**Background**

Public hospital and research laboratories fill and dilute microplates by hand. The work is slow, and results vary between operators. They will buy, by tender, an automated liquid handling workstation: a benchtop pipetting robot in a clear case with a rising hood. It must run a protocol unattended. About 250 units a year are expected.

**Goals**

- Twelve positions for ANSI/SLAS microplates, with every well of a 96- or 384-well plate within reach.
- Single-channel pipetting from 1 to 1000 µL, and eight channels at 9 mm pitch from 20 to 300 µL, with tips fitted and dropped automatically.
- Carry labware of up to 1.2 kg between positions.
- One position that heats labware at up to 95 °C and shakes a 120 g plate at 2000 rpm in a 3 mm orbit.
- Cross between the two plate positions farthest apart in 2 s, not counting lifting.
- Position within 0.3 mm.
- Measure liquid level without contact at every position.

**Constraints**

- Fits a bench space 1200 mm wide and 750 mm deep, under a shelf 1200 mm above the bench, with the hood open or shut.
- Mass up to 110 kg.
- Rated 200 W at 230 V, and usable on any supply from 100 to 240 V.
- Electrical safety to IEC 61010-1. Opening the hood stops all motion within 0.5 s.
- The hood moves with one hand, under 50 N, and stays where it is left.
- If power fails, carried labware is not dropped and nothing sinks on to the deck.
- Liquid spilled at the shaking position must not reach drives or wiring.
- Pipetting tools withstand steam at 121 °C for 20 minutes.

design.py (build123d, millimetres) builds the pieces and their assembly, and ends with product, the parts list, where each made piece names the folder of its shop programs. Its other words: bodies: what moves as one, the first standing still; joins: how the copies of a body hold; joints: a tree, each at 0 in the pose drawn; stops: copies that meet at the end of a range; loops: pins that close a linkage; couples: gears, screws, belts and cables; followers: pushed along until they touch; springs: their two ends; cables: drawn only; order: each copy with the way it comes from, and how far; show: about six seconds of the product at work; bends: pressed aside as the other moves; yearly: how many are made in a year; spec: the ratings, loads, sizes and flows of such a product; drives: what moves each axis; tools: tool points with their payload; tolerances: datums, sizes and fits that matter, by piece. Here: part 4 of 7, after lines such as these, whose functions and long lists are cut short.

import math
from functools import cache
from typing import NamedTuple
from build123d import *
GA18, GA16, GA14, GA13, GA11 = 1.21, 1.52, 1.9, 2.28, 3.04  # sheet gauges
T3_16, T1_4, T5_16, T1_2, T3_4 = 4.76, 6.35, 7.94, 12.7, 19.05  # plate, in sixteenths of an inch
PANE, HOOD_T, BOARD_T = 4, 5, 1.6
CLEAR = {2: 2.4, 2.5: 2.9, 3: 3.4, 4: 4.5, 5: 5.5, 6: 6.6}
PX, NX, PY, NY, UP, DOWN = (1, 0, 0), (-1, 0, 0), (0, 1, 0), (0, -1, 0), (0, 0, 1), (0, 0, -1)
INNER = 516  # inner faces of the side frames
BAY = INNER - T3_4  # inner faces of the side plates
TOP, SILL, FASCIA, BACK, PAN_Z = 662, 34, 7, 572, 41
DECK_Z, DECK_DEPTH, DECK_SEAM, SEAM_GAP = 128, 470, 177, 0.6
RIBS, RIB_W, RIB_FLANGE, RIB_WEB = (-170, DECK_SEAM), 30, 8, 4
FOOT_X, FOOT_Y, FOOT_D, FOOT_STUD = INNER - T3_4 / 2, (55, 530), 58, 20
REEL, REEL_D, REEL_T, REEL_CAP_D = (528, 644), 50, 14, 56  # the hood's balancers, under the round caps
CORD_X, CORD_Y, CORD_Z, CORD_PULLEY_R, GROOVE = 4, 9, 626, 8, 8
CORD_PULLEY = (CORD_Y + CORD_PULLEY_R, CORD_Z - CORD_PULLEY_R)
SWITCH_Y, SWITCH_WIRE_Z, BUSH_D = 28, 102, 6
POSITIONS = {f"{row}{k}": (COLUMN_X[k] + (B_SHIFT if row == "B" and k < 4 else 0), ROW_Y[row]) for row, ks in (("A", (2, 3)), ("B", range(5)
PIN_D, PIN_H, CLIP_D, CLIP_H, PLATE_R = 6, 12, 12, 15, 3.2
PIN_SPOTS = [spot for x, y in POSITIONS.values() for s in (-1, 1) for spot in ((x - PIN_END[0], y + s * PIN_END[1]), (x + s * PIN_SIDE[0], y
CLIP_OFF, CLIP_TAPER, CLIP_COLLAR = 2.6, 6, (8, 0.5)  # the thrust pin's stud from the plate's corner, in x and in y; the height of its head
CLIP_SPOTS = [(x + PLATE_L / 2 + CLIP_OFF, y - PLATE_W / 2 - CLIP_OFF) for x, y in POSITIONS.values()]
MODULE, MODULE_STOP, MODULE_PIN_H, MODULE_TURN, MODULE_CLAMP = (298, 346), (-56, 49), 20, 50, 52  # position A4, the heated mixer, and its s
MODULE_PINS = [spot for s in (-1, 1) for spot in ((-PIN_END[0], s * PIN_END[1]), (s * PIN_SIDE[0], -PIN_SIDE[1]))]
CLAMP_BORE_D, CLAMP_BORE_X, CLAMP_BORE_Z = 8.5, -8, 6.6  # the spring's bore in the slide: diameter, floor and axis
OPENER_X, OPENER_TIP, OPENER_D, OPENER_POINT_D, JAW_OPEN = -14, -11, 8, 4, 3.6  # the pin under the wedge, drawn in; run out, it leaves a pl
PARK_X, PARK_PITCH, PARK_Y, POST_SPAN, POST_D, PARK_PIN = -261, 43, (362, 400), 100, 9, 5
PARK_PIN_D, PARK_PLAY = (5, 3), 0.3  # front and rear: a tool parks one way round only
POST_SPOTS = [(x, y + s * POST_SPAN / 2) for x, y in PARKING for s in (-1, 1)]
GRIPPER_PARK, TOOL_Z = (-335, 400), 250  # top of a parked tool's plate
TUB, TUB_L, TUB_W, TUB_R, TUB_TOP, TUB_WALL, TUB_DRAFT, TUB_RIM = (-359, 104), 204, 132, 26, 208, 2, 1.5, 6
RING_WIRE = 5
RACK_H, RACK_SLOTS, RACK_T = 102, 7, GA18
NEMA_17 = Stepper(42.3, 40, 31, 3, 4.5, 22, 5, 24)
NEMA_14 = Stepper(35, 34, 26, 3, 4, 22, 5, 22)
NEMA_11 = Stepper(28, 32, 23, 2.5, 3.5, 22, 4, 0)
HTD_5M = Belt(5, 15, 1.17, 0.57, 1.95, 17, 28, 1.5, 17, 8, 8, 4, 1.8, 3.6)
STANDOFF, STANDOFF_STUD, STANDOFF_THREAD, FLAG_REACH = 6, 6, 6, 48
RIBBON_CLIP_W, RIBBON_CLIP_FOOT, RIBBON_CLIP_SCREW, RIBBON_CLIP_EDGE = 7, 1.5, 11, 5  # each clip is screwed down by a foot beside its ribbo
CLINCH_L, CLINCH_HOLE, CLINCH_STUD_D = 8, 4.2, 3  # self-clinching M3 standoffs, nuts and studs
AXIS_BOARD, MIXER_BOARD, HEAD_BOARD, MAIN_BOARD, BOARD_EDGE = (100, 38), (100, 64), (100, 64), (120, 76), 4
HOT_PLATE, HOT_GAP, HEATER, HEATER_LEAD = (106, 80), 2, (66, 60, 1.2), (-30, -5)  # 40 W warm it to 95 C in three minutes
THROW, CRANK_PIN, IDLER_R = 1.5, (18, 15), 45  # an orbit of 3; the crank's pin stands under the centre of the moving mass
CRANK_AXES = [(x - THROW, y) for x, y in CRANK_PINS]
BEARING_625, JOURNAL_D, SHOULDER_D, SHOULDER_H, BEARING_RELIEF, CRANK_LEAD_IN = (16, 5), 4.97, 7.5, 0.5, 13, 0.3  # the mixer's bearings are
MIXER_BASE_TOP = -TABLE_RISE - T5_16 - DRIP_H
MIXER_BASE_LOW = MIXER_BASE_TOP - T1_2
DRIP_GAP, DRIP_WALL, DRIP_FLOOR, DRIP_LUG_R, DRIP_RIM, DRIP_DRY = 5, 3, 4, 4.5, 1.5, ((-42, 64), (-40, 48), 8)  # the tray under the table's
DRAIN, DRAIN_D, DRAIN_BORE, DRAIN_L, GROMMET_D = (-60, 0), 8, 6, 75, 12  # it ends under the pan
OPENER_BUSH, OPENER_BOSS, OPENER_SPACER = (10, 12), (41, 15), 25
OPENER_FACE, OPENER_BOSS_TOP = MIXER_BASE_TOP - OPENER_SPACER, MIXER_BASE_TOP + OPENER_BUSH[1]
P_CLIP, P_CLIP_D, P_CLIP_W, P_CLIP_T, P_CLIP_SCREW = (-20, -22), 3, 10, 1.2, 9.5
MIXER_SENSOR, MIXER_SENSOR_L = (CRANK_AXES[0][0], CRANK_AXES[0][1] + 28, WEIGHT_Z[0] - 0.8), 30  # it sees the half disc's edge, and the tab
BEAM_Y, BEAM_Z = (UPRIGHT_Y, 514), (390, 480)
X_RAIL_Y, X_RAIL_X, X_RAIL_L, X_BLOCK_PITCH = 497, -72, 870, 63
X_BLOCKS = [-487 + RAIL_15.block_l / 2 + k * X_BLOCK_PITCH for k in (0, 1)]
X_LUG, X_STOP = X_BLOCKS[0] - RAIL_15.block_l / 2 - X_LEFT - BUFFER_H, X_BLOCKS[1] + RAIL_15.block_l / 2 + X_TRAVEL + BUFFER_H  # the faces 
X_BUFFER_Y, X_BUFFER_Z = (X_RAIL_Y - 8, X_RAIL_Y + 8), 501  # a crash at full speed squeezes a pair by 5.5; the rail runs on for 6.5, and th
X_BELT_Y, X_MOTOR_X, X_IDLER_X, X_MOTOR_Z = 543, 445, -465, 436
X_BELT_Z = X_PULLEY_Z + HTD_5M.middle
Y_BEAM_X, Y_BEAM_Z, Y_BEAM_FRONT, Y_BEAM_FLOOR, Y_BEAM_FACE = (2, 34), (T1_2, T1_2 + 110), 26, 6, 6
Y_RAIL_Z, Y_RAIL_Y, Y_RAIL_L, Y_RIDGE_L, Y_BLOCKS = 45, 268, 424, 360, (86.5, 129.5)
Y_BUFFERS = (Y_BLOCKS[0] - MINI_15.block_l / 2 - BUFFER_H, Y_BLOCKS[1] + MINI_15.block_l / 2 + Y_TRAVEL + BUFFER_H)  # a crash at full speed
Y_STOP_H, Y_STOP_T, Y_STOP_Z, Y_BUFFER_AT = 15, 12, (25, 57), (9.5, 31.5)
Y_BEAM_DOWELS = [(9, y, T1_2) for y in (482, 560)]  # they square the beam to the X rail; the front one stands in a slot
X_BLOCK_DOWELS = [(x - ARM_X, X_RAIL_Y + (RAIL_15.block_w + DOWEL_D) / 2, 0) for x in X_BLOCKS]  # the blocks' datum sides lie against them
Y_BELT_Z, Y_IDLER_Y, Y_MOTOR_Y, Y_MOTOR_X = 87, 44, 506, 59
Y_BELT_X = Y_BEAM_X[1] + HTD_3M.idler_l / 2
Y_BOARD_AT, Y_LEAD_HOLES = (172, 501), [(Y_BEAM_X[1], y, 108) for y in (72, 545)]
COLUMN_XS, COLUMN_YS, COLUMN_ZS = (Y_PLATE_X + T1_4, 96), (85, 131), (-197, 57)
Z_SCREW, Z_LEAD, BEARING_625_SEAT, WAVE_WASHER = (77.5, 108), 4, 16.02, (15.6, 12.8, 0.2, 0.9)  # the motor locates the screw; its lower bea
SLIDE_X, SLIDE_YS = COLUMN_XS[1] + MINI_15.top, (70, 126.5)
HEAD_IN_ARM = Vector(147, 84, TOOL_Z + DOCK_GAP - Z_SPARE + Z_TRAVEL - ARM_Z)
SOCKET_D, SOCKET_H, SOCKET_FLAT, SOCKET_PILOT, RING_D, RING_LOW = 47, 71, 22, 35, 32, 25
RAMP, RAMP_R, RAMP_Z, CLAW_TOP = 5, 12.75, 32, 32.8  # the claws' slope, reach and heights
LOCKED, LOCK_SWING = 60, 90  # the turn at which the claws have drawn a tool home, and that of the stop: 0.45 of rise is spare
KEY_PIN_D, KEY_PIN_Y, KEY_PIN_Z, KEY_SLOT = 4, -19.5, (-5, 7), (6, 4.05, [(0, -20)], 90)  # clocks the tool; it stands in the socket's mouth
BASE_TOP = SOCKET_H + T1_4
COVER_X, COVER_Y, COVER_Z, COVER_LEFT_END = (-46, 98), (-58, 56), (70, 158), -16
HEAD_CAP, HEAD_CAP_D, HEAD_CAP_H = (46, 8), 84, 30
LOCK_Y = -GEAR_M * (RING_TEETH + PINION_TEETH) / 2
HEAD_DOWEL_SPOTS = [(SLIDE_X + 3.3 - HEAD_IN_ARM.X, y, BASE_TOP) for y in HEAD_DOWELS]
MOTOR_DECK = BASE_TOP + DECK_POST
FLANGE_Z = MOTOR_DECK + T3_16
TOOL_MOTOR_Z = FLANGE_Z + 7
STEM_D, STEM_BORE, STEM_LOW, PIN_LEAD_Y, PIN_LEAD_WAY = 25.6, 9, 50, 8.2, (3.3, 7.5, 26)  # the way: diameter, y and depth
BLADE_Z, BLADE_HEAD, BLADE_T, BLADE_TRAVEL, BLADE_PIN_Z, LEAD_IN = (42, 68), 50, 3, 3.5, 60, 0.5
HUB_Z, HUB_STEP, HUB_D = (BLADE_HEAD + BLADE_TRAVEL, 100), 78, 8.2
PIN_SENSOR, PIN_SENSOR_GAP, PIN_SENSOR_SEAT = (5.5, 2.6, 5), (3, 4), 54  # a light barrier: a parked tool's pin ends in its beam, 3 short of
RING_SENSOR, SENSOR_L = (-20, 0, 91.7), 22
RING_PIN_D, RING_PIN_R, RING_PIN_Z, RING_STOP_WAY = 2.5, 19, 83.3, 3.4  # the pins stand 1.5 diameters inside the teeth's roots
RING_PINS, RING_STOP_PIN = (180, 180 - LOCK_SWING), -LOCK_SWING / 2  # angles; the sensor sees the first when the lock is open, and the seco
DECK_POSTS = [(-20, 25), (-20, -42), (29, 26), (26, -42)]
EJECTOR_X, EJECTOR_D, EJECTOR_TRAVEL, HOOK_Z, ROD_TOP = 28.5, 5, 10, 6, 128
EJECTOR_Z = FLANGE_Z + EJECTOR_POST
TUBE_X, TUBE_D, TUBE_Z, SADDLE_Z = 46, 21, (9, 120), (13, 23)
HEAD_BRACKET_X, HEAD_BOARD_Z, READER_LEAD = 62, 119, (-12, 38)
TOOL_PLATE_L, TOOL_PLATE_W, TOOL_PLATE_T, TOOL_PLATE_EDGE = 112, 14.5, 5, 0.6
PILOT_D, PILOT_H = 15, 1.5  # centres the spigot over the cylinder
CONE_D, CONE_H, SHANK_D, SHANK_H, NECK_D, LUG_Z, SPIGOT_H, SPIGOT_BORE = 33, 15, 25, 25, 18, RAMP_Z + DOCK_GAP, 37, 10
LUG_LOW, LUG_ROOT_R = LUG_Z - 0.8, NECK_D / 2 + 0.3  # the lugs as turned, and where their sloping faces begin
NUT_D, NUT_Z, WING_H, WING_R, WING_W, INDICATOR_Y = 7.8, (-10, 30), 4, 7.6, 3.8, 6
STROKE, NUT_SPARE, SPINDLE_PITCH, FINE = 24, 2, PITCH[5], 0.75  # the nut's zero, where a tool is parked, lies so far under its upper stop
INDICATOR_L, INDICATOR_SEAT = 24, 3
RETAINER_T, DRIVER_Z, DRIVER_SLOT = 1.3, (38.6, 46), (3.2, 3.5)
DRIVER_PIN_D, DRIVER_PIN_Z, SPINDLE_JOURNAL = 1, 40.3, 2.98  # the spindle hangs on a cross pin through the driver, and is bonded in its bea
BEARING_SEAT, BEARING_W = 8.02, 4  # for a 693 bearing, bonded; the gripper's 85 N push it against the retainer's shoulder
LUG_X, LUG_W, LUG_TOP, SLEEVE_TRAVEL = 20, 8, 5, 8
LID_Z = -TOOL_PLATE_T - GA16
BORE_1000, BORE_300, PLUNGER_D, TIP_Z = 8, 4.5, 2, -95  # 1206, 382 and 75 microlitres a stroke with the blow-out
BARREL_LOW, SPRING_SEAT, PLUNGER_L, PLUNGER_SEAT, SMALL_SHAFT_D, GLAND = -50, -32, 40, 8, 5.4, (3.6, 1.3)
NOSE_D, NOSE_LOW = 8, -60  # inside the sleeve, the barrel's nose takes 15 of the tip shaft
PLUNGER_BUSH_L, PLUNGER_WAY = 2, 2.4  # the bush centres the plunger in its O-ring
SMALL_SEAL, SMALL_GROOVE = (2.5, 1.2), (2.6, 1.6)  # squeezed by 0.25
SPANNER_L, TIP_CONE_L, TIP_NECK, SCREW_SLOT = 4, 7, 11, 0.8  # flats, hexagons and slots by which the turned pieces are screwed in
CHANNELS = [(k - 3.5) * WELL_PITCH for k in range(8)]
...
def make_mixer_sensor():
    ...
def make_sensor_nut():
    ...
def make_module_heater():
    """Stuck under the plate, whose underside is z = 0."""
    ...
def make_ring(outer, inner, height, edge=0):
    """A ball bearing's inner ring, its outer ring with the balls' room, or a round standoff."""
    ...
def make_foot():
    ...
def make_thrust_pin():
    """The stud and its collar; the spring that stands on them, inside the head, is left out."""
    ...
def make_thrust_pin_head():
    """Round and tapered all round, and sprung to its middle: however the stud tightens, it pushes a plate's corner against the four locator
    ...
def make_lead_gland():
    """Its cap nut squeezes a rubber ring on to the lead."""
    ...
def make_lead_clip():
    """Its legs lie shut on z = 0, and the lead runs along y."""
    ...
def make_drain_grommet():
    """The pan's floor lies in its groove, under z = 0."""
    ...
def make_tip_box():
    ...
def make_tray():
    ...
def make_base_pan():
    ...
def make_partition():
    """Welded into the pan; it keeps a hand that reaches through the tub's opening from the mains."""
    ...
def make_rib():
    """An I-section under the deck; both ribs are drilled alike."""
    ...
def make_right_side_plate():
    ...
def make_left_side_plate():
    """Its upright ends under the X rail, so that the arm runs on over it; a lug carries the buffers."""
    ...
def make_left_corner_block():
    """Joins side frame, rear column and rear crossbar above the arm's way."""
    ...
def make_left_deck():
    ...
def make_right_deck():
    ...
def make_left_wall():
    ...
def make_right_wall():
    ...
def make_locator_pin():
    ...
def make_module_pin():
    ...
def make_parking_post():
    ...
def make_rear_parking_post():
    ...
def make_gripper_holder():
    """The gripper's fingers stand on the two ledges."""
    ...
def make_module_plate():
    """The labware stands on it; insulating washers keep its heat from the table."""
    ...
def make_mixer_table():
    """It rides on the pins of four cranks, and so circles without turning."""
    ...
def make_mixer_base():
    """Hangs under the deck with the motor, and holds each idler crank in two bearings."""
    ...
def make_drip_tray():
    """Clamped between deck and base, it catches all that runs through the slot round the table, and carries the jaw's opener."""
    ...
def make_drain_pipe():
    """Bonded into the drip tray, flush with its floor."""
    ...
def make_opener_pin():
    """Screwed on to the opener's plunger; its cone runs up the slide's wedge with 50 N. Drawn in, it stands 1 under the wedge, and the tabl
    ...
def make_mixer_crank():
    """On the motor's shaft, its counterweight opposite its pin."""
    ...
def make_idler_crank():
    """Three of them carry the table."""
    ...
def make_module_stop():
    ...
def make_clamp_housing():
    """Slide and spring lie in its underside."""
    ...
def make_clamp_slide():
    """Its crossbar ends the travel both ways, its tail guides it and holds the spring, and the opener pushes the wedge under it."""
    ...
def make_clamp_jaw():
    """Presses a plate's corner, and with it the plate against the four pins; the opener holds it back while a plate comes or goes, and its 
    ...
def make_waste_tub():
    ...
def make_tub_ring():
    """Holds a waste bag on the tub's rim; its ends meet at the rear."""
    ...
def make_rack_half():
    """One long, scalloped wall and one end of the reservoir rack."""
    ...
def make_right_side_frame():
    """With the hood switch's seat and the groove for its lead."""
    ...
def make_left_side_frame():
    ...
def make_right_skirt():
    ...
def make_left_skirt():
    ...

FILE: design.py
def make_motor_deck():
    with BuildPart() as deck:
        prism(rounded((-24.5, 34.5), (-49, 32), 4), "Z", (MOTOR_DECK, FLANGE_Z))
        for d, x, y in ((STEM_D + 0.4, 0, 0), (7.1, 0, LOCK_Y), (EJECTOR_D + 0.5, EJECTOR_X, 0), (4.5, *RING_SENSOR[:2]), *[(CLEAR[3], x, y) for x, y in DECK_POSTS]):
            holes(d, [(x, y, MOTOR_DECK)], UP, T3_16)
        passed("Lock motor screw")
        with BuildSketch() as way:  # the ring's stop pin meets its ends
            spare = math.degrees((RING_STOP_WAY - RING_PIN_D) / 2 / RING_PIN_R)
            SlotArc(CenterArc((0, 0), RING_PIN_R, RING_STOP_PIN + spare, LOCK_SWING - 2 * spare, mode=Mode.PRIVATE), RING_STOP_WAY)
        prism(way.sketch, "Z", (MOTOR_DECK, FLANGE_Z), CUT)
        tapped("Flange screw", through=T3_16)
    return deck.part


def make_eccentric_ring():
    """Carries the tool motor, and reaches down inside the bayonet ring with the pin sensor."""
    top = TOOL_MOTOR_Z
    with BuildPart() as ring:
        turned((STEM_BORE, STEM_LOW), (STEM_D - 1, STEM_LOW), (STEM_D, STEM_LOW + 0.5), (STEM_D, FLANGE_Z), (50, FLANGE_Z), (50, top), (NEMA_14.pilot + 0.1, top), (NEMA_14.pilot + 0.1, top - 2.2), (12, top - 2.2), (12, HUB_STEP - 1), (STEM_BORE, HUB_STEP - 1))
        back = INDICATOR_Y + PIN_SENSOR[1] / 2 + 0.05
        block(both(PIN_SENSOR[0] + 0.1), (2, back), (STEM_LOW, PIN_SENSOR_SEAT), CUT)
        prism(slots(PIN_SENSOR[0] + 2.1, 1.8, [(0, back - 0.9)]), "Z", (STEM_LOW, PIN_SENSOR_SEAT), CUT)  # frees the pocket's corners
        holes(PIN_LEAD_WAY[0], [(0, PIN_LEAD_WAY[1], STEM_LOW)], UP, PIN_LEAD_WAY[2])
        pointed(2.5, (0, PIN_LEAD_Y, top), DOWN, top - STEM_LOW - PIN_LEAD_WAY[2] + 2)
        holes(2.5, [(0, 26, top - 4.2)], NY, 26 - PIN_LEAD_Y)
        holes(4.1, [(*RING_SENSOR[:2], FLANGE_Z)], UP, 7)
        passed("Tool motor screw", "Flange screw")
    return ring.part


def make_blade_hub():
    """On the motor's shaft; the blade slides in it, and its cross pin carries the torque."""
    (low, top), bore = HUB_Z, NEMA_14.shaft
    with BuildPart() as hub:
        turned((bore, low), (HUB_D, low), (HUB_D, HUB_STEP), (11, HUB_STEP), (11, top), (bore, top))
        holes(3, [(0, 0, SCREWS["Blade set screw"].spots[0][2])], NY, 6)
        holes(2, [(-HUB_D, 0, BLADE_PIN_Z)], PX, 2 * HUB_D)
    return hub.part


def make_blade():
    """Where it lands across the slot of a tool's driver, it gives way by 3, and springs in within half a turn that lowers the nut; the nut then homes upward, at a third of the current."""
    (tip, top), shank, w = BLADE_Z, NEMA_14.shaft - 0.05, BLADE_T / 2
    with BuildPart() as blade:
        turned((0, tip), (6, tip), (7, tip + LEAD_IN), (7, BLADE_HEAD), (shank, BLADE_HEAD), (shank, top - 0.3), (shank - 0.6, top), (0, top))
        for s in (-1, 1):
            prism(outline((s * (w - LEAD_IN), tip), (s * 5, tip), (s * 5, DRIVER_Z[1]), (s * w, DRIVER_Z[1]), (s * w, tip + LEAD_IN)), "Y", both(10), CUT)
        prism(slots(6.05, 2.05, [(0, BLADE_PIN_Z - 2)], 90), "X", both(10), CUT)
    return blade.part


def make_ejector_plate():
    with BuildPart() as plate:
        prism(outline((12.5, -18, 2), (20, -47, 2), (32, -47, 2), (44.5, -18, 2), (44.5, 18, 2), (35, 31, 2), (23, 31, 2), (12.5, 18, 2)), "Z", (EJECTOR_Z, EJECTOR_Z + GA13))
        holes(NEMA_11.pilot + 0.3, [(EJECTOR_X, 0, EJECTOR_Z)], UP, GA13)
        passed("Ejector drive screw", "Ejector plate screw")
    return plate.part


def make_ejector_rod():
    low = HOOK_Z + GA11
    with BuildPart() as rod:
        rods(EJECTOR_D, [(0, 0, low)], UP, ROD_TOP - low)
        taps(3, [(0, 0, low)], UP, 5)
        taps(3, [(0, 0, ROD_TOP)], DOWN, 5)
    return rod.part


def make_ejector_hook():
    with BuildPart() as hook:
        prism(outline((18.5, -3, 1), (23, -3, 1), (25, -4.5, 1), (33, -4.5, 2), (33, 4.5, 2), (25, 4.5, 1), (23, 3, 1), (18.5, 3, 1)), "Z", (HOOK_Z, HOOK_Z + GA11))
        passed("Hook screw")
    return hook.part


def make_sensor_saddle():
    with BuildPart() as saddle:
        prism(outline((SOCKET_FLAT, -10.5), (32, -10.5, 3.5), (36, -17.5, 1), (TUBE_X - 0.5, -17.5), (TUBE_X - 0.5, 17.5), (36, 17.5, 1), (32, 10.5, 3.5), (SOCKET_FLAT, 10.5)), "Z", SADDLE_Z)
        holes(TUBE_D, [(TUBE_X, 0, SADDLE_Z[0])], UP, 10)
        holes(EJECTOR_D + 0.1, [(EJECTOR_X, 0, SADDLE_Z[0])], UP, 10)
        passed("Saddle screw", counterbore=13)
        tapped("Sensor clamp screw")
    return saddle.part


def make_sensor_clamp():
    with BuildPart() as clamp:
        prism(outline((TUBE_X + 0.5, -17.5), (TUBE_X + 6.5, -17.5, 1), (TUBE_X + 6.5, -10.7), (TUBE_X + 13.5, -6, 3), (TUBE_X + 13.5, 6, 3), (TUBE_X + 6.5, 10.7), (TUBE_X + 6.5, 17.5, 1), (TUBE_X + 0.5, 17.5)), "Z", SADDLE_Z)
        holes(TUBE_D, [(TUBE_X, 0, SADDLE_Z[0])], UP, 10)
        passed("Sensor clamp screw")
    return clamp.part


def make_reader_bracket():
    with BuildPart() as bracket:
        folded([(-15 - GA16, 43), (-15 - GA16, SOCKET_FLAT), (9, SOCKET_FLAT)], GA16, "Z", (10, SADDLE_Z[1] - 0.5))
        passed("Reader bracket screw", "Reader screw")
    return bracket.part


def make_head_bracket():
    with BuildPart() as bracket:
        folded([(HEAD_BRACKET_X, HEAD_BOARD_Z + HEAD_BOARD[1] / 2), (HEAD_BRACKET_X, BASE_TOP), (87, BASE_TOP)], GA16, "Y", both(HEAD_BOARD[0]))
        passed("Head bracket screw")
        holes(CLINCH_HOLE, board_holes(HEAD_BOARD, HEAD_BOARD_SEAT), NX, GA16)
    return bracket.part


def make_head_cover():
    (left, right), (front, rear), (low, top), bend = COVER_X, COVER_Y, COVER_Z, 2 * GA16
    with BuildPart() as cover:
        folded([(rear, low), (rear, top), (front, top), (front, low)], GA16, "X", (left + bend, right - bend))
        for ys in ((front, front + GA16), (rear - GA16, rear)):
            block(COVER_X, ys, (low, top - bend - 1))
        folded([(right, low), (right, top), (0, top)], GA16, "Y", (front + bend, rear - bend))
        block((right - GA16, right), (front + GA16 + 0.5, rear - GA16 - 0.5), (low, top - bend - 1))
        folded([(0, top), (left, top), (left, low)], GA16, "Y", (front + bend, COVER_LEFT_END))
        prism(rounded((left - 5, SLIDE_X - HEAD_IN_ARM.X - 0.5), (COVER_LEFT_END, rear - bend - 1), 1), "Z", (top - GA16, top), CUT)  # the rail passes here
        holes(HEAD_CAP_D - 4, [(*HEAD_CAP, top)], DOWN, GA16)
        passed("Head cover screw", "Head side screw")
    return cover.part


def make_head_cap():
    with BuildPart() as cap:
        turned((HEAD_CAP_D, 0), (HEAD_CAP_D, HEAD_CAP_H, 4 + GA18), (0, HEAD_CAP_H), (0, HEAD_CAP_H - GA18), (HEAD_CAP_D - 2 * GA18, HEAD_CAP_H - GA18, 4), (HEAD_CAP_D - 2 * GA18, 0))
    return cap.part


# ---------------------------------------------------------------- what all four tools share
@cache
def make_tool_plate():
    zs = (-TOOL_PLATE_T, 0)
    with BuildSketch() as strip:
        RectangleRounded(TOOL_PLATE_W, TOOL_PLATE_L, 1)
        Circle(CONE_D / 2)
        add(rounded((0, LUG_X + 1.5), both(LUG_W + 7), 1))
        fillet([v for v in strip.vertices() if abs(math.hypot(v.X, v.Y) - CONE_D / 2) < 0.01 and abs(v.Y) > 1], 2)
        add(rounded((LUG_X - 2 * GA16, 30), both(LUG_W + 1.6), 1.7), mode=CUT)  # the ejector lug slides here
    with BuildPart() as plate:
        prism(strip.sketch, "Z", zs)
        prism(slots(*KEY_SLOT), "Z", zs, CUT)
        chamfer(plate.edges().group_by(Axis.Z)[-1], TOOL_PLATE_EDGE)
        rods(PILOT_D, [(0, 0, 0)], UP, PILOT_H)
        holes(12, [(0, 0, PILOT_H)], DOWN, PILOT_H + TOOL_PLATE_T)  # M12 x 1
        for d, y in zip(PARK_PIN_D, both(POST_SPAN)):
            holes(d + PARK_PLAY, [(0, y, 0)], DOWN, TOOL_PLATE_T)
        holes(4.4, grid([0], both(20), [0]), DOWN, TOOL_PLATE_T)  # room for the sleeve's screws
        passed("Spigot screw", counterbore=3)
        passed("Pillar screw")  # or the gripper's
        tapped("Chip screw")
    return plate.part


@cache
def make_spigot():
    """Its lugs slope like the claws, and lie flat on them when the lock is shut."""
    recess = PILOT_D + 0.05
    with BuildSketch() as slope:
        Circle(SHANK_D / 2 + 1)
        Circle(LUG_ROOT_R, mode=CUT)
        Polygon((0, 0), on_circle(60, 25), on_circle(60, 100), on_circle(60, 180), align=None, mode=Mode.INTERSECT)
    with BuildPart() as spigot:
        turned((SPIGOT_BORE, PILOT_H + 0.2), (recess, PILOT_H + 0.2), (recess, 0), (CONE_D, 0), (SHANK_D, CONE_H), (SHANK_D, SHANK_H - 0.5), (SHANK_D - 1, SHANK_H), (NECK_D, SHANK_H), (NECK_D, LUG_LOW),
               (SHANK_D - 0.2, LUG_LOW), (SHANK_D - 0.2, SPIGOT_H - 1), (SHANK_D - 2.2, SPIGOT_H), (SPIGOT_BORE, SPIGOT_H))
        for s in (-1, 1):
            block(both(30), (s * (NECK_D / 2 + 0.1), s * 15), (LUG_LOW, SPIGOT_H), CUT)  # leaves the two bayonet lugs
        for turn in (LOCKED, LOCKED + 180):
            extrude(Rot(0, 0, turn) * Pos(0, 0, LUG_Z) * Rot(0, -RAMP, 0) * slope.sketch, -2, mode=CUT)
        block(both(WING_W + 0.2), both(2 * WING_R + 0.4), (0, SPIGOT_H), CUT)  # the nut's wings run here
        tapped("Spigot screw", "Retainer screw")
    return spigot.part


@cache
def make_retainer():
    low, top = NUT_Z[1] + NUT_SPARE, SPIGOT_H + RETAINER_T
    with BuildPart() as retainer:
        turned((BEARING_SEAT + 0.4, low), (SPIGOT_BORE - 0.45, low), (SPIGOT_BORE - 0.05, low + 0.3), (SPIGOT_BORE - 0.05, SPIGOT_H), (NECK_D, SPIGOT_H), (NECK_D, top), (6.5, top), (6.5, SPIGOT_H), (BEARING_SEAT, SPIGOT_H), (BEARING_SEAT, low + 0.6))
        passed("Retainer screw")
        holes(2, [(0, INDICATOR_Y, top)], DOWN, RETAINER_T)
    return retainer.part


@cache
def make_spindle():
    seat = SPIGOT_H - BEARING_W
    with BuildPart() as spindle:  # M5; 693 bearing on the journal
        turned((0, -2), (4, -2), (5, -1.5), (5, seat - 1), (4, seat - 1), (4, seat), (SPINDLE_JOURNAL, seat), (SPINDLE_JOURNAL, 42.1), (2.4, 42.4), (0, 42.4))
        holes(DRIVER_PIN_D, [(0, -2, DRIVER_PIN_Z)], PY, 4)
    return spindle.part


@cache
def make_driver():
    (low, top), (wide, deep) = DRIVER_Z, DRIVER_SLOT
    flank = [(wide / 2, top - deep), (wide / 2, top - LEAD_IN), (wide / 2 + LEAD_IN, top)]
    with BuildPart() as driver:
        turned((3, SPIGOT_H), (4.2, SPIGOT_H), (4.2, low), (8, low), (8, top - 0.5), (7, top), (3, top))
        prism(outline(*flank, *[(-x, z) for x, z in flank[::-1]]), "Y", both(10), CUT)
        holes(DRIVER_PIN_D, [(0, -5, DRIVER_PIN_Z)], PY, 10)
    return driver.part


@cache
def make_tool_nut():
    low, top = NUT_Z
    with BuildSketch() as wings:
        Circle(WING_R)
        Rectangle(WING_W, 20, mode=Mode.INTERSECT)
        Circle(NUT_D / 2 + 0.2)
        fillet([v for v in wings.vertices() if abs(v.X) > 1 and 1 < abs(v.Y) < 5], 1.2)
    with BuildPart() as nut:
        rods(NUT_D, [(0, 0, low)], UP, top - low)
        prism(wings.sketch, "Z", (top - WING_H, top))
        holes(5, [(0, 0, top)], DOWN, 11)  # M5, on the spindle
        holes(5.2, [(0, 0, low)], UP, top - low - 10)
        holes(6, [(0, 0, low)], UP, 7)  # M6 x 0.75, for the piston
        holes(1.55, [(0, INDICATOR_Y, top)], DOWN, INDICATOR_SEAT)  # its floor sets the pin's height
    return nut.part


@cache
def make_chip_board():
    with BuildPart() as pcb:
        prism(rounded(both(CHIP_BOARD[0]), both(CHIP_BOARD[1]), 0.5), "Z", (0, BOARD_T))
        holes(2.2, [(CHIP_AT[0] - y, -TOOL_PLATE_T / 2, 0) for y in CHIP_HOLES], UP, BOARD_T)
    return pcb.part


def nut_stud():
    """The M6 x 0.75 stud that screws into the nut's lower end, as the top of a profile."""
    low = NUT_Z[0]
    return ((4.9, low), (4.9, low + 1.5), (6, low + 1.5), (6, low + 5), (5, low + 5.5), (0, low + 5.5))


def ejector_lug(start):
    folded([(start, LID_Z), (LUG_X, LID_Z), (LUG_X, LUG_TOP)], GA16, "Y", both(LUG_W))


# ---------------------------------------------------------------- single-channel tools: the large one for 40 to 1000 microlitres, the fine one for 1 to 50
PISTON_LOW = NUT_Z[0] - 10
BORE_FLOOR = PISTON_LOW - STROKE
GLAND_TOP = BORE_FLOOR - 1


def cylinder(*outlet):
    stop = LID_Z - SLEEVE_TRAVEL
    with BuildPart() as barrel:  # M12 x 1 into the plate
        turned((BORE_1000 + 0.8, -0.3), (11, -0.3), (12, -0.8), (12, -3.5), (10.6, -3.5), (10.6, -TOOL_PLATE_T), (13, -TOOL_PLATE_T), (13, stop), (13.7, stop), (13.7, SPRING_SEAT), (16, SPRING_SEAT),
               (16, SPRING_SEAT - 2), (11, SPRING_SEAT - 2), (11, BARREL_LOW), (NOSE_D, BARREL_LOW), (NOSE_D, NOSE_LOW), *outlet, (BORE_1000, BORE_FLOOR), (BORE_1000, -1.5))
    return barrel.part


def make_cylinder():
    return cylinder((6, NOSE_LOW), (6, BORE_FLOOR))


def make_fine_cylinder():
    seat = SMALL_SHAFT_D + 0.1
    return cylinder((seat, NOSE_LOW), (seat, GLAND_TOP), (PLUNGER_WAY, GLAND_TOP), (PLUNGER_WAY, BORE_FLOOR))


def tip_hexagon(flats):
    """Between cone and sleeve: a socket spanner screws the whole barrel into the plate by it."""
    with BuildSketch() as around:
        Circle(flats)
        RegularPolygon(flats / 2, 6, major_radius=False, mode=CUT)
    prism(around.sketch, "Z", (TIP_Z, TIP_Z + TIP_NECK), CUT)


def make_tip_shaft():
    top = BORE_FLOOR - 0.5
    with BuildPart() as shaft:
        turned((3, top), (5.4, top), (5.96, top - 0.6), (5.96, NOSE_LOW), (7.5, NOSE_LOW), (7.5, TIP_Z + TIP_CONE_L + 0.3), (6.9, TIP_Z + TIP_CONE_L), (6.2, TIP_Z + 0.5), (5.4, TIP_Z), (3, TIP_Z))
        tip_hexagon(7)
    return shaft.part


def make_fine_tip_shaft():
    """The plunger enters it through an O-ring, and displaces its air."""
    d, deep, top = GLAND[0], GLAND[1] + PLUNGER_BUSH_L, GLAND_TOP
    with BuildPart() as shaft:
        turned((2.5, top - deep), (d, top - deep), (d, top), (SMALL_SHAFT_D - 0.4, top), (SMALL_SHAFT_D, top - 0.2), (SMALL_SHAFT_D, TIP_Z + TIP_CONE_L + 0.3), (4.9, TIP_Z + TIP_CONE_L), (4.2, TIP_Z), (2.5, TIP_Z))
        tip_hexagon(5)
    return shaft.part


def make_plunger():
    """Ground and polished; its tapered end enters the O-ring."""
    with BuildPart() as plunger:
        turned((0, 0), (PLUNGER_D - 0.7, 0), (PLUNGER_D, 1), (PLUNGER_D, PLUNGER_L), (0, PLUNGER_L))
    return plunger.part


def make_plunger_bush():
    """Lies in the gland under the O-ring."""
    with BuildPart() as bush:
        ring_of(GLAND[0] - 0.04, PLUNGER_D + 0.05, (0, PLUNGER_BUSH_L))
    return bush.part


def make_plunger_holder():
    seat = PLUNGER_D + 0.05
    with BuildPart() as holder:
        turned((0, PISTON_LOW + PLUNGER_SEAT + 0.3), (seat, PISTON_LOW + PLUNGER_SEAT), (seat, PISTON_LOW), (NUT_D - 0.6, PISTON_LOW), (NUT_D, PISTON_LOW + 0.3), (NUT_D, NUT_Z[0]), *nut_stud())
        spanner_flats(7, (NUT_Z[0] - SPANNER_L, NUT_Z[0]))
    return holder.part


def make_large_piston():
    d = BORE_1000 - 0.1
    with BuildPart() as piston:
        turned((0, PISTON_LOW), (d - 0.6, PISTON_LOW), (d, PISTON_LOW + 0.3), (d, PISTON_LOW + 2), (5.5, PISTON_LOW + 2), (5.5, PISTON_LOW + 4), (d, PISTON_LOW + 4), (d, NUT_Z[0]), *nut_stud())
        spanner_flats(7, (NUT_Z[0] - SPANNER_L, NUT_Z[0]))
    return piston.part


@cache
def make_ejector_ring():
    with BuildPart() as ring:
        rods(25, [(0, 0, LID_Z)], UP, GA16)
        ejector_lug(10)
        holes(13.2, [(0, 0, LID_Z)], UP, GA16)
        passed("Sleeve screw")
    return ring.part


def sleeve(bore):
    with BuildPart() as tube:
        turned((16.4, LID_Z), (25, LID_Z), (25, -21), (21.5, -23), (21.5, -37), (16, -41), (15, -52), (11.5, -56), (11.5, TIP_Z + TIP_NECK + 1), (10.5, TIP_Z + TIP_NECK), (bore, TIP_Z + TIP_NECK),
               (bore, NOSE_LOW - 0.5), (NOSE_D + 0.4, NOSE_LOW - 0.5), (NOSE_D + 0.4, BARREL_LOW - 0.5), (11.5, BARREL_LOW - 0.5), (11.5, SPRING_SEAT - 3), (16.4, SPRING_SEAT - 3))
        tapped("Sleeve screw")
    return tube.part


def make_ejector_sleeve():
    return sleeve(7.8)


def make_fine_sleeve():
    return sleeve(SMALL_SHAFT_D + 0.3)


# ---------------------------------------------------------------- eight-channel tool, 20 to 300 microlitres
SMALL_PISTON_LOW, GUIDE_PIN_LOW = BLOCK_Z[1] - 6, LID_Z - SLEEVE_TRAVEL - GUIDE_PIN_L


def make_crossbar_stud():
    """The bar turns on it until the pistons stand free in their bores, and is then held by its set screw in the neck."""
    (low, top), d = CROSSBAR_Z, BAR_STUD_D - 0.03
    under, over = both(2.1, (low + top) / 2)
    with BuildPart() as stud:
        turned((0, low), (d - 0.6, low), (d, low + 0.3), (d, under), (BAR_STUD_NECK, under), (BAR_STUD_NECK, over), (d, over), (d, top), (NUT_D, top), (NUT_D, NUT_Z[0]), *nut_stud())
        driver_slot(low)
    return stud.part


def beside_guides(width):
    """Strips that end round the guide pins, and run outward from them."""
    return slots(width + 4, width, [(x + math.copysign(2, x), y) for x, y in GUIDE_PINS])


def make_piston_bar():
    with BuildPart() as bar:
        prism(rounded(both(8), both(69), 2), "Z", CROSSBAR_Z)
        prism(beside_guides(SHELL_SPRING.outer + 1.6), "Z", CROSSBAR_Z, CUT)
        holes(2.5, grid([0], CHANNELS, [CROSSBAR_Z[0]]), UP, 5)
        holes(BAR_STUD_D, [(0, 0, CROSSBAR_Z[0])], UP, 5)
        holes(2, [(0, 0, sum(CROSSBAR_Z) / 2)], PX, 4)  # M2
    return bar.part


@cache
def make_small_piston():
    low, d, bar, (neck, wide) = SMALL_PISTON_LOW, BORE_300 - 0.1, CROSSBAR_Z[0], SMALL_GROOVE
    with BuildPart() as piston:
        turned((0, low), (d - 0.6, low), (d, low + 0.3), (d, low + 1.5), (neck, low + 1.5), (neck, low + 1.5 + wide), (d, low + 1.5 + wide), (d, bar), (1.9, bar), (1.9, bar + 0.9), (2.5, bar + 0.9), (2.5, bar + 4.2), (1.9, bar + 4.5), (0, bar + 4.5))
        driver_slot(low)
    return piston.part


def make_cylinder_block():
    """Its bores go through, and are honed."""
    low, top = BLOCK_Z
    with BuildPart() as cylinders:
        prism(slots(*BLOCK, [(0, 0)], 90), "Z", BLOCK_Z)
        holes(BORE_300, grid([0], CHANNELS, [top]), DOWN, top - low)
        holes(GUIDE_PIN_D + 0.1, [(x, y, top) for x, y in GUIDE_PINS], DOWN, top - GUIDE_PIN_LOW)
        with Locations([facing(spot, DOWN) for spot in grid([0], CHANNELS, [top])]):
            Cone(BORE_300 / 2 + 0.5, BORE_300 / 2, 0.5, align=STANDING, mode=CUT)  # leads the seals in
        passed("Cylinder block screw")
    return cylinders.part


@cache
def make_tip_cone():
    low, d = BLOCK_Z[0], BORE_300 - 0.04
    with BuildPart() as cone:
        turned((2, low + 4.5), (d - 0.5, low + 4.5), (d, low + 4), (d, low), (SMALL_SHAFT_D, low), (SMALL_SHAFT_D, TIP_Z + 6.5), (3.8, TIP_Z + 6.5), (3.8, TIP_Z + 5), (5.2, TIP_Z + 5), (4.4, TIP_Z), (2, TIP_Z))
    return cone.part


@cache
def make_pillar():
    """As wide as the block, and screwed flat between it and the plate: the pair bears 240 N across the row at the cones."""
    zs = (BLOCK_Z[1], -TOOL_PLATE_T)
    with BuildPart() as pillar:
        prism(slots(*BLOCK, [(0, -PILLAR_Y)], 90), "Z", zs)
        block(both(20), (-100, PILLAR_FACE - PILLAR_Y), zs, CUT)
        taps(3, [(0, 0, zs[0])], UP, 4)
        taps(4, [(0, 0, zs[1])], DOWN, SCREWS["Pillar screw"].length - TOOL_PLATE_T)
    return pillar.part


def make_ejector_lid():
    """It slides on the pillars, and the springs bear on two tongues in its window."""
    with BuildPart() as lid:
        prism(rounded(both(SHELL_W), both(SHELL_L), 6), "Z", (LID_Z, -TOOL_PLATE_T))
        ejector_lug(10)
        prism(slots(BLOCK[0] + 0.5, BLOCK[1] + 0.5, [(0, 0)], 90), "Z", (LID_Z, -TOOL_PLATE_T), CUT)
        prism(beside_guides(SHELL_SPRING.outer + 0.6), "Z", (LID_Z, -TOOL_PLATE_T))
        passed("Shell screw")
    return lid.part


def make_ejector_shell():
    with BuildPart() as shell:
        prism(rounded(both(SHELL_W), both(SHELL_L), 6), "Z", (SHELL_LOW, LID_Z))
        prism(slots(BLOCK[0] + 0.8, BLOCK[1] + 0.8, [(0, 0)], 90), "Z", (SHELL_LOW + SHELL_FLOOR, LID_Z), CUT)
        prism(slots(CHANNELS[5] - CHANNELS[2] + SHELL_STEP_W, SHELL_STEP_W, [(0, 0)], 90), "Z", (SHELL_LOW, SHELL_LOW + SHELL_STEP), CUT)
        holes(6, grid([0], CHANNELS, [SHELL_LOW]), UP, SHELL_FLOOR)
        tapped("Shell screw")
    return shell.part


# ---------------------------------------------------------------- gripper
def make_gripper_body():
    end, low = ARM_FACE + 0.5, PIVOT[1] - 6
    with BuildPart() as body:
        prism(outline((-end, -TOOL_PLATE_T), (-end, low), (10.5 - end, low), (10.5 - end, WEB_LOW), (end - 10.5, WEB_LOW), (end - 10.5, low), (end, low), (end, -TOOL_PLATE_T)), "X", both(GRIP_BODY_W))
        block(both(LEVER_W + 0.2), both(2 * end), (low, WEB_LOW), CUT)
        holes(6.5, [(0, 0, WEB_LOW)], UP, 2)
        holes(9.5, [(0, 0, -TOOL_PLATE_T)], DOWN, -TOOL_PLATE_T - WEB_LOW - 2)  # its floor ends the stroke
        holes(4, grid([-GRIP_BODY_W / 2], both(2 * PIVOT[0]), [PIVOT[1]]), PX, GRIP_BODY_W)
        tapped("Gripper screw", through=12)
    return body.part


@cache
def make_gripper_lever():
    """One nose lies over the other lever's and one under it, so that both fingers swing alike and centre the plate."""
    under, inner, low = PIVOT[1] - LEVER_R, ARM_FACE - 9.5, ANCHOR_Z - 12
    with BuildPart() as lever:
        prism(outline((-NOSE, WEB_LOW), (-NOSE, under), (inner, under, 4), (inner, low), (ARM_FACE, low), (ARM_FACE, WEB_LOW, LEVER_R)), "X", both(LEVER_W))
        for s in (-1, 1):
            prism(rounded((-10, NOSE_BACK), (PIVOT[1] + s * NOSE_PLAY / 2, PIVOT[1] - s * 10), 1.25), "X", sorted((-s * 0.15, s * LEVER_W)), CUT)
        prism(slots(60, FINGER_W + 0.2, [(0, FINGER_TOP + 0.1 - 30)], 90), "Y", (ARM_FACE - T3_16, ARM_FACE), CUT)
        holes(4, [(-LEVER_W / 2, *PIVOT)], PX, LEVER_W)
        holes(ANCHOR_D + 0.2, [(0, inner, ANCHOR_Z)], PY, 6)
        tapped("Finger screw", through=4.8)
    return lever.part


@cache
def make_gripper_finger():
    """An inverted T."""
    w, end, top = FINGER_W / 2, GRIP_SPAN / 2, GRIP_Z + FINGER_W / 2
    with BuildSketch() as tee:
        add(slots(GRIP_SPAN + FINGER_W, FINGER_W, [(0, GRIP_Z)]))
        add(slots(FINGER_TOP - FINGER_LOW - 1, FINGER_W, [(0, (FINGER_TOP + FINGER_LOW + 1) / 2)], 90))
        fillet([v for v in tee.vertices() if abs(abs(v.X) - w) + abs(v.Y - top) < 0.01], 5)
    with BuildPart() as finger:
        prism(tee.sketch, "Y", (ARM_FACE - T3_16, ARM_FACE))
        holes(3, grid((-end, end), [ARM_FACE], [GRIP_Z]), NY, T3_16)
        holes(ANCHOR_HEAD + 0.2, [(0, ARM_FACE, ANCHOR_Z)], NY, T3_16)
        passed("Finger screw")
    return finger.part


@cache
def make_gripper_axle():
    end = GRIP_BODY_W / 2 + 0.1
    half = [(3.96, end), (3.2, end), (3.2, end + 0.7), (3.96, end + 0.7), (3.96, end + 1.7), (3.4, end + 2), (0, end + 2)]  # grooves for DIN 6799 3.2
    with BuildPart() as axle:
        turned(*[(d, -z) for d, z in half[::-1]], *half)
    return axle.part


@cache
def make_spring_anchor():
    """Its head lies on the lever, inside the finger; the spring is hooked through the eye in its flat tongue."""
    tip, root, eye = (y - ARM_FACE + T3_16 for y in (*ANCHOR_TONGUE, ANCHOR_EYE))
    with BuildPart() as anchor:
        turned((0, tip), (ANCHOR_D - 1, tip), (ANCHOR_D, tip + 0.5), (ANCHOR_D, 0), (ANCHOR_HEAD, 0), (ANCHOR_HEAD, 4.2), (ANCHOR_HEAD - 0.6, 4.5), (0, 4.5))
        for s in (-1, 1):
            block((s * ANCHOR_TONGUE_T / 2, s * ANCHOR_D), both(2 * ANCHOR_D), (tip, root), CUT)
        holes(ANCHOR_EYE_D, [(-ANCHOR_D, 0, eye)], PX, 2 * ANCHOR_D)
    return anchor.part


@cache
def make_grip_pin():
    """Its point bites once the pad round it is squeezed."""
    tip = PAD_L - 0.2
    with BuildPart() as pin:
        turned((0, -4.5), (2.4, -4.5), (2.96, -4), (2.96, 0), (5.3, 0), (5.3, 3.6), (4.6, 4.2), (2, 4.2), (2, tip - 1), (0.4, tip), (0, tip))
    return pin.part


@cache
def make_pin_cap():
    """A rubber pad: with a friction of 0.7 the four hold 26 N."""
    with BuildPart() as cap:
        ring_of(PAD_D, 5, (0, PAD_L))
    return cap.part


def make_gripper_plug():
    with BuildPart() as plug:
        turned((0, WEB_LOW), (5, WEB_LOW), (6, WEB_LOW + 0.5), (6, WEB_LOW + 2 + GRIP_STROKE), (NUT_D, WEB_LOW + 2 + GRIP_STROKE), (NUT_D, NUT_Z[0]), *nut_stud())
        spanner_flats(5.5, (WEB_LOW, WEB_LOW + SPANNER_L))
    return plug.part

# ---------------------------------------------------------------- springs
def coil(spring):
    with BuildPart() as room:
        ring_of(spring.outer, spring.outer - 2 * spring.wire, (0, spring.fitted))
    return room.part


def make_sleeve_spring():
    return coil(SLEEVE_SPRING)


def make_shell_spring():
    return coil(SHELL_SPRING)


def make_blade_spring():
    return coil(BLADE_SPRING)


def make_clamp_spring():
    return coil(CLAMP_SPRING)


def make_gripper_spring():
    return coil(GRIP_SPRING)

# ---------------------------------------------------------------- where the copies stand
def on_sides(spot, way=PX):
    """A frame on the right side, and its twin on the left."""
    (x, y, z), (u, v, w) = spot, way
    return [facing((hand * (INNER + x), y, z), (hand * u, v, w), (0, hand, 0)) for hand in (1, -1)]


def on_deck(spots):
    return [Pos(x, y, DECK_Z) for x, y in spots]


def each(frames, *inside):
    return [frame * at for frame in frames for at in inside]


def at_height(z):
    return Pos(0, 0, z)


def pushed_aside(name):
    """A thrust pin's head gives way to the rounded corner of the labware at this position, by about 1."""
    corner = {"A2": PLATE_R, "B2": PLATE_R, "C2": PLATE_R, "C4": PLATE_R, "A3": 2 * RACK_T}.get(name)
    return Pos(on_circle(CLIP_D / 2 + corner - (CLIP_OFF + corner) * math.sqrt(2), -45)) if corner else HERE


ON_HOLDER = Pos(*GRIPPER_PARK, DECK_Z)
CRANK_AT = [MIXER * Pos(axis) for axis in CRANK_AXES]
X_IDLER_AT = Pos(X_IDLER_X, X_BELT_Y, X_BELT_Z)
X_IDLER_FOOT = X_BELT_Z - HTD_5M.idler_l / 2 - X_MOTOR_Z - GA11
Y_IDLER_AT = ARM * facing((Y_BELT_X, Y_IDLER_Y, Y_BELT_Z), PX)
Z_BEARING = ARM * Pos(*Z_SCREW, COLUMN_ZS[0] - BEARING_625[1])
LOCK_MOTOR, TOOL_MOTOR = HEAD * facing((0, LOCK_Y, FLANGE_Z), DOWN), HEAD * facing((0, 0, TOOL_MOTOR_Z), DOWN)
EJECTOR_DRIVE = HEAD * facing((EJECTOR_X, 0, EJECTOR_Z + GA13), DOWN)
CHANNEL_AT = [EIGHT * Pos(0, y, 0) for y in CHANNELS]
GUIDE_AT = [EIGHT * Pos(spot) for spot in GUIDE_PINS]
FINGER_FACE = ARM_FACE - T3_16
BLADE_SPRING_AT = HEAD * at_height(BLADE_Z[1])
CLAMP_SPRING_AT = CLAMP_HOUSING * facing((CLAMP_BORE_X, 0, CLAMP_BORE_Z), PX)

AT = {
    "Rib": [Pos(x, 0, 0) for x in RIBS],
    "Foot": [Pos(hand * FOOT_X, y, 0) for hand in (1, -1) for y in FOOT_Y],
    "Locator pin": on_deck(PIN_SPOTS),
    "Thrust pin": on_deck(CLIP_SPOTS),
    "Thrust pin head": [at * pushed_aside(name) for at, name in zip(on_deck(CLIP_SPOTS), POSITIONS)],
    "Module pin": [MIXER * Pos(spot) for spot in MODULE_PINS],
    "Module washer": [MIXER * Pos(x, y, 0) for x, y, _ in SCREWS["Module screw"].spots],
    "Opener spacer": [MIXER * Pos(x, y, OPENER_FACE) for x, y, _ in SCREWS["Opener screw"].spots],
    "Idler crank": CRANK_AT[1:],
    **dict.fromkeys(("Table bearing outer", "Table bearing inner"), each(CRANK_AT, Pos(THROW, 0, -T5_16))),
    **dict.fromkeys(("Base bearing outer", "Base bearing inner"), each(CRANK_AT[1:], *[at_height(MIXER_BASE_TOP - k * BEARING_625[1]) for k in (1, 2)])),
    "Parking post": on_deck(POST_SPOTS[::2]),
    "Rear parking post": on_deck(POST_SPOTS[1::2]),
    "Rack half": each(on_deck([POSITIONS["A3"]]), HERE, Rot(0, 0, 180)),
    "Tip box": on_deck(POSITIONS[name] for name in ("A2", "B2", "C2")),
    "Column cap": on_sides((T3_4, *REEL)),
    "Side window": [Pos(hand * (INNER + T3_4 - PANE / 2), 0, 0) for hand in (1, -1)],
    "Hood buffer": on_sides(HOOD_BUFFER, NX),
    "Balancer case": on_sides((0, *REEL)),
    "Balancer drum": on_sides((0, *REEL)),
    "Cord pulley": on_sides((GROOVE, *CORD_PULLEY), NX),
    **{f"{name} washer": SCREWS[f"{name} screw"].washers() for name in ("Hood", "Handle", "Top pane")},
    **{f"{name} nut": SCREWS[f"{name} screw"].nuts() for name in ("Hood", "X motor", "X idler", "Earth", "Panel earth")},
    "Earth lug": EARTH_STUDS,
    "Ribbon clip": SCREWED_CLIPS + STUDDED_CLIPS,
    "Clip clinch nut": each(SCREWED_CLIPS[:3], facing((RIBBON_CLIP_SCREW, 0, -GA16), DOWN)),
    "Clip stud": each(STUDDED_CLIPS, Pos(RIBBON_CLIP_SCREW, 0, -GA16)),
    "Clip nut": each(STUDDED_CLIPS, Pos(RIBBON_CLIP_SCREW, 0, RIBBON_CLIP_FOOT)),
    "Handle post": [RAISED * HANDLE * facing((x, 0, z), NY) for x, z in HANDLE_SPOTS],
    "X block": [Pos(x, X_RAIL_Y, BEAM_Z[1]) for x in X_BLOCKS],
    "X buffer": [facing((x, y, X_BUFFER_Z), way) for x, way in ((X_LUG, PX), (X_STOP, NX)) for y in X_BUFFER_Y],
    "X block dowel": [ARM * Pos(x, y, -5) for x, y, _ in X_BLOCK_DOWELS],
    "Y beam dowel": [ARM * Pos(x, y, z - 7) for x, y, z in Y_BEAM_DOWELS],
    "Y block": [ARM * facing((Y_BEAM_X[1], y, Y_RAIL_Z), PX) for y in Y_BLOCKS],
    "Y stop": each([ARM], *Y_STOPS),
    "Y buffer": [ARM * facing((Y_BEAM_X[1] + Y_BUFFER_AT[0], y, Y_BUFFER_AT[1]), way) for y, way in zip(Y_BUFFERS, (PY, NY))],
    "Lead bush": [facing((BAY, SWITCH_Y, SWITCH_WIRE_Z), NX), HEAD * Pos(*READER_LEAD, BASE_TOP), *[ARM * facing(spot, PX) for spot in Y_LEAD_HOLES], facing((INNER, SWITCH_Y, SWITCH_WIRE_Z), PX)],
    "Home sensor": SCREWS["Sensor screw"].frames,
    "Home flag": SCREWS["Flag screw"].frames,
    "Clinch standoff": each(BOARD_CORNERS[:-4], at_height(-CLINCH_L)),
    "Board standoff": each(BOARD_CORNERS[-4:], at_height(-STANDOFF)),
    "Clinch nut": [at * at_height(-screws.grip - GA16) * Rot(180, 0, 0) for screws in (SCREWS["Shelf screw"], SCREWS["Z board cover screw"]) for at in screws.places()],
    "Axis board": [X_FRAME, Y_FRAME, Z_FRAME],
    "Deck post": [HEAD * Pos(x, y, BASE_TOP) for x, y in DECK_POSTS],
    "Head dowel": [HEAD * Pos(x, y, z - 5) for x, y, z in HEAD_DOWEL_SPOTS],
    "Ring pin": [HEAD * Pos(*on_circle(RING_PIN_R, angle), RING_PIN_Z) for angle in RING_PINS],
    "Ejector post": [HEAD * Pos(x, y, FLANGE_Z) for x, y in DECK_POSTS[2:]],
    "Reader leaf": [HEAD * Pos(0, y, 0) for y in LEAF_YS],
    **dict.fromkeys(("Tool plate", "Spigot", "Retainer", "Spindle", "Driver", "Tool nut"), TOOLS),
    **dict.fromkeys(("Spindle bearing outer", "Spindle bearing inner"), each(TOOLS, at_height(SPIGOT_H - BEARING_W))),
    "Driver pin": each(TOOLS, facing((0, -4, DRIVER_PIN_Z), NY)),
    "Indicator pin": each(TOOLS, Pos(0, INDICATOR_Y, NUT_Z[1] - INDICATOR_SEAT)),
    "Chip board": each(TOOLS, CHIP_SEAT),
    "Ejector ring": SINGLES,
    "Sleeve spring": each(SINGLES, at_height(SPRING_SEAT)),
    **dict.fromkeys(("Small piston", "Tip cone"), CHANNEL_AT),
    "Small piston seal": each(CHANNEL_AT, at_height(SMALL_PISTON_LOW + 1.5 + SMALL_GROOVE[1] / 2)),
    "Cone seal": each(CHANNEL_AT, at_height(TIP_Z + 5.75)),
    "Pillar": [EIGHT * Rot(0, 0, turn) * Pos(0, PILLAR_Y, 0) for turn in (180, 0)],
    "Guide pin": each(GUIDE_AT, at_height(GUIDE_PIN_LOW)),
    "Shell spring": each(GUIDE_AT, at_height(BLOCK_Z[1])),
    **dict.fromkeys(("Gripper lever", "Gripper finger"), LEVERS),
    "Gripper axle": each(LEVERS, facing((0, *PIVOT), PX)),
    "Axle clip": each(LEVERS, *[facing((s * (GRIP_BODY_W / 2 + 0.15), *PIVOT), (s, 0, 0)) for s in (1, -1)]),
    "Spring anchor": each(LEVERS, facing((0, FINGER_FACE, ANCHOR_Z), PY)),
    **dict.fromkeys(("Grip pin", "Pin cap"), each(LEVERS, *[facing((x, FINGER_FACE, GRIP_Z), NY) for x in both(GRIP_SPAN)])),
    **{name: screws.places() for name, screws in SCREWS.items()},
}


def placed(name, shape):
    return [at * shape for at in AT[name]]


if __name__ == "__main__":
    assembly = Compound(children=[
        make_base_pan(),  # Base pan-1
        make_partition(),  # Partition-1
        *placed("Rib", make_rib()),  # Rib
        RIGHT * make_right_side_plate(),  # Right side plate-1
        LEFT * make_left_side_plate(),  # Left side plate-1
        LEFT * make_left_corner_block(),  # Left corner block-1
        *placed("Foot", make_foot()),  # Foot
        make_left_deck(),  # Left deck-1
        make_right_deck(),  # Right deck-1
        make_left_wall(),  # Left wall-1
        make_right_wall(),  # Right wall-1
        *placed("Locator pin", make_locator_pin()),  # Locator pin
        *placed("Module pin", make_module_pin()),  # Module pin
        *placed("Thrust pin", make_thrust_pin()),  # Thrust pin
        *placed("Thrust pin head", make_thrust_pin_head()),  # Thrust pin head
        *placed("Parking post", make_parking_post()),  # Parking post
        *placed("Rear parking post", make_rear_parking_post()),  # Rear parking post
        ON_HOLDER * make_gripper_holder(),  # Gripper holder-1
        MIXER * make_mixer_base(),  # Mixer base-1
        MIXER * facing((*P_CLIP, MIXER_BASE_LOW), DOWN) * make_lead_clip(),  # Lead clip-1
        MIXER * make_drip_tray(),  # Drip tray-1
        MIXER * Pos(*DRAIN, MIXER_BASE_TOP + DRIP_FLOOR) * make_drain_pipe(),  # Drain pipe-1
        facing(DRAIN_IN_PAN, DOWN) * make_drain_grommet(),  # Drain grommet-1
        MIXER * OPENER_AXIS * at_height(MIXER_BASE_TOP) * make_ring(OPENER_BUSH[0], OPENER_D, OPENER_BUSH[1], 0.5),  # Opener bush-1
        *placed("Opener spacer", make_ring(6, 3.2, OPENER_SPACER, 0.2)),  # Opener spacer
        OPENER_DRIVE * make_stepper(NEMA_11),  # Opener drive-1
        OPENER_DRIVE * make_ejector_plunger(),  # Opener plunger-1
        MIXER * OPENER_AXIS * make_opener_pin(),  # Opener pin-1
        MIXER * MIXER_MOTOR * make_stepper(NEMA_17),  # Mixer motor-1
        MIXER * MIXER_MOTOR * make_stepper_rotor(NEMA_17),  # Mixer rotor-1
        CRANK_AT[0] * make_mixer_crank(),  # Mixer crank-1
        *placed("Idler crank", make_idler_crank()),  # Idler crank
        *placed("Base bearing outer", make_ring(16, 9, 5, 0.3)),  # Base bearing outer
        *placed("Base bearing inner", make_ring(8.5, 5, 5)),  # Base bearing inner
        *placed("Table bearing outer", make_ring(16, 9, 5, 0.3)),  # Table bearing outer
        *placed("Table bearing inner", make_ring(8.5, 5, 5)),  # Table bearing inner
        MIXER * Pos(MIXER_SENSOR) * make_mixer_sensor(),  # Mixer sensor-1
        MIXER * Pos(*MIXER_SENSOR[:2], MIXER_BASE_TOP) * make_sensor_nut(),  # Mixer sensor nut-1
        MIXER * make_mixer_table(),  # Mixer table-1
        *placed("Module washer", make_ring(7, 3.2, HOT_GAP)),  # Module washer
        MIXER * make_module_plate(),  # Module plate-1
        MIXER * at_height(HOT_GAP) * make_module_heater(),  # Module heater-1
        MIXER * facing((*HEATER_LEAD, -T5_16), DOWN) * make_lead_gland(),  # Lead gland-1
        MIXER * Pos(*MODULE_STOP, 0) * make_module_stop(),  # Module stop-1
        CLAMP_HOUSING * make_clamp_housing(),  # Clamp housing-1
        CLAMP_HOUSING * make_clamp_jaw(),  # Clamp jaw-1
        CLAMP_HOUSING * make_clamp_slide(),  # Clamp slide-1
        CLAMP_SPRING_AT * make_clamp_spring(),  # Clamp spring-1
        Pos(*TUB, PAN_Z + GA14) * make_waste_tub(),  # Waste tub-1
        Pos(*TUB, TUB_TOP + RING_WIRE / 2) * make_tub_ring(),  # Tub ring-1
        *placed("Rack half", make_rack_half()),  # Rack half
        *placed("Tip box", make_tip_box()),  # Tip box
        Pos(*POSITIONS["C4"], DECK_Z) * make_tray(),  # Reagent tray-1
        RIGHT * make_right_side_frame(),  # Right side frame-1
        LEFT * make_left_side_frame(),  # Left side frame-1
        RIGHT * make_right_skirt(),  # Right skirt-1
        LEFT * make_left_skirt(),  # Left skirt-1
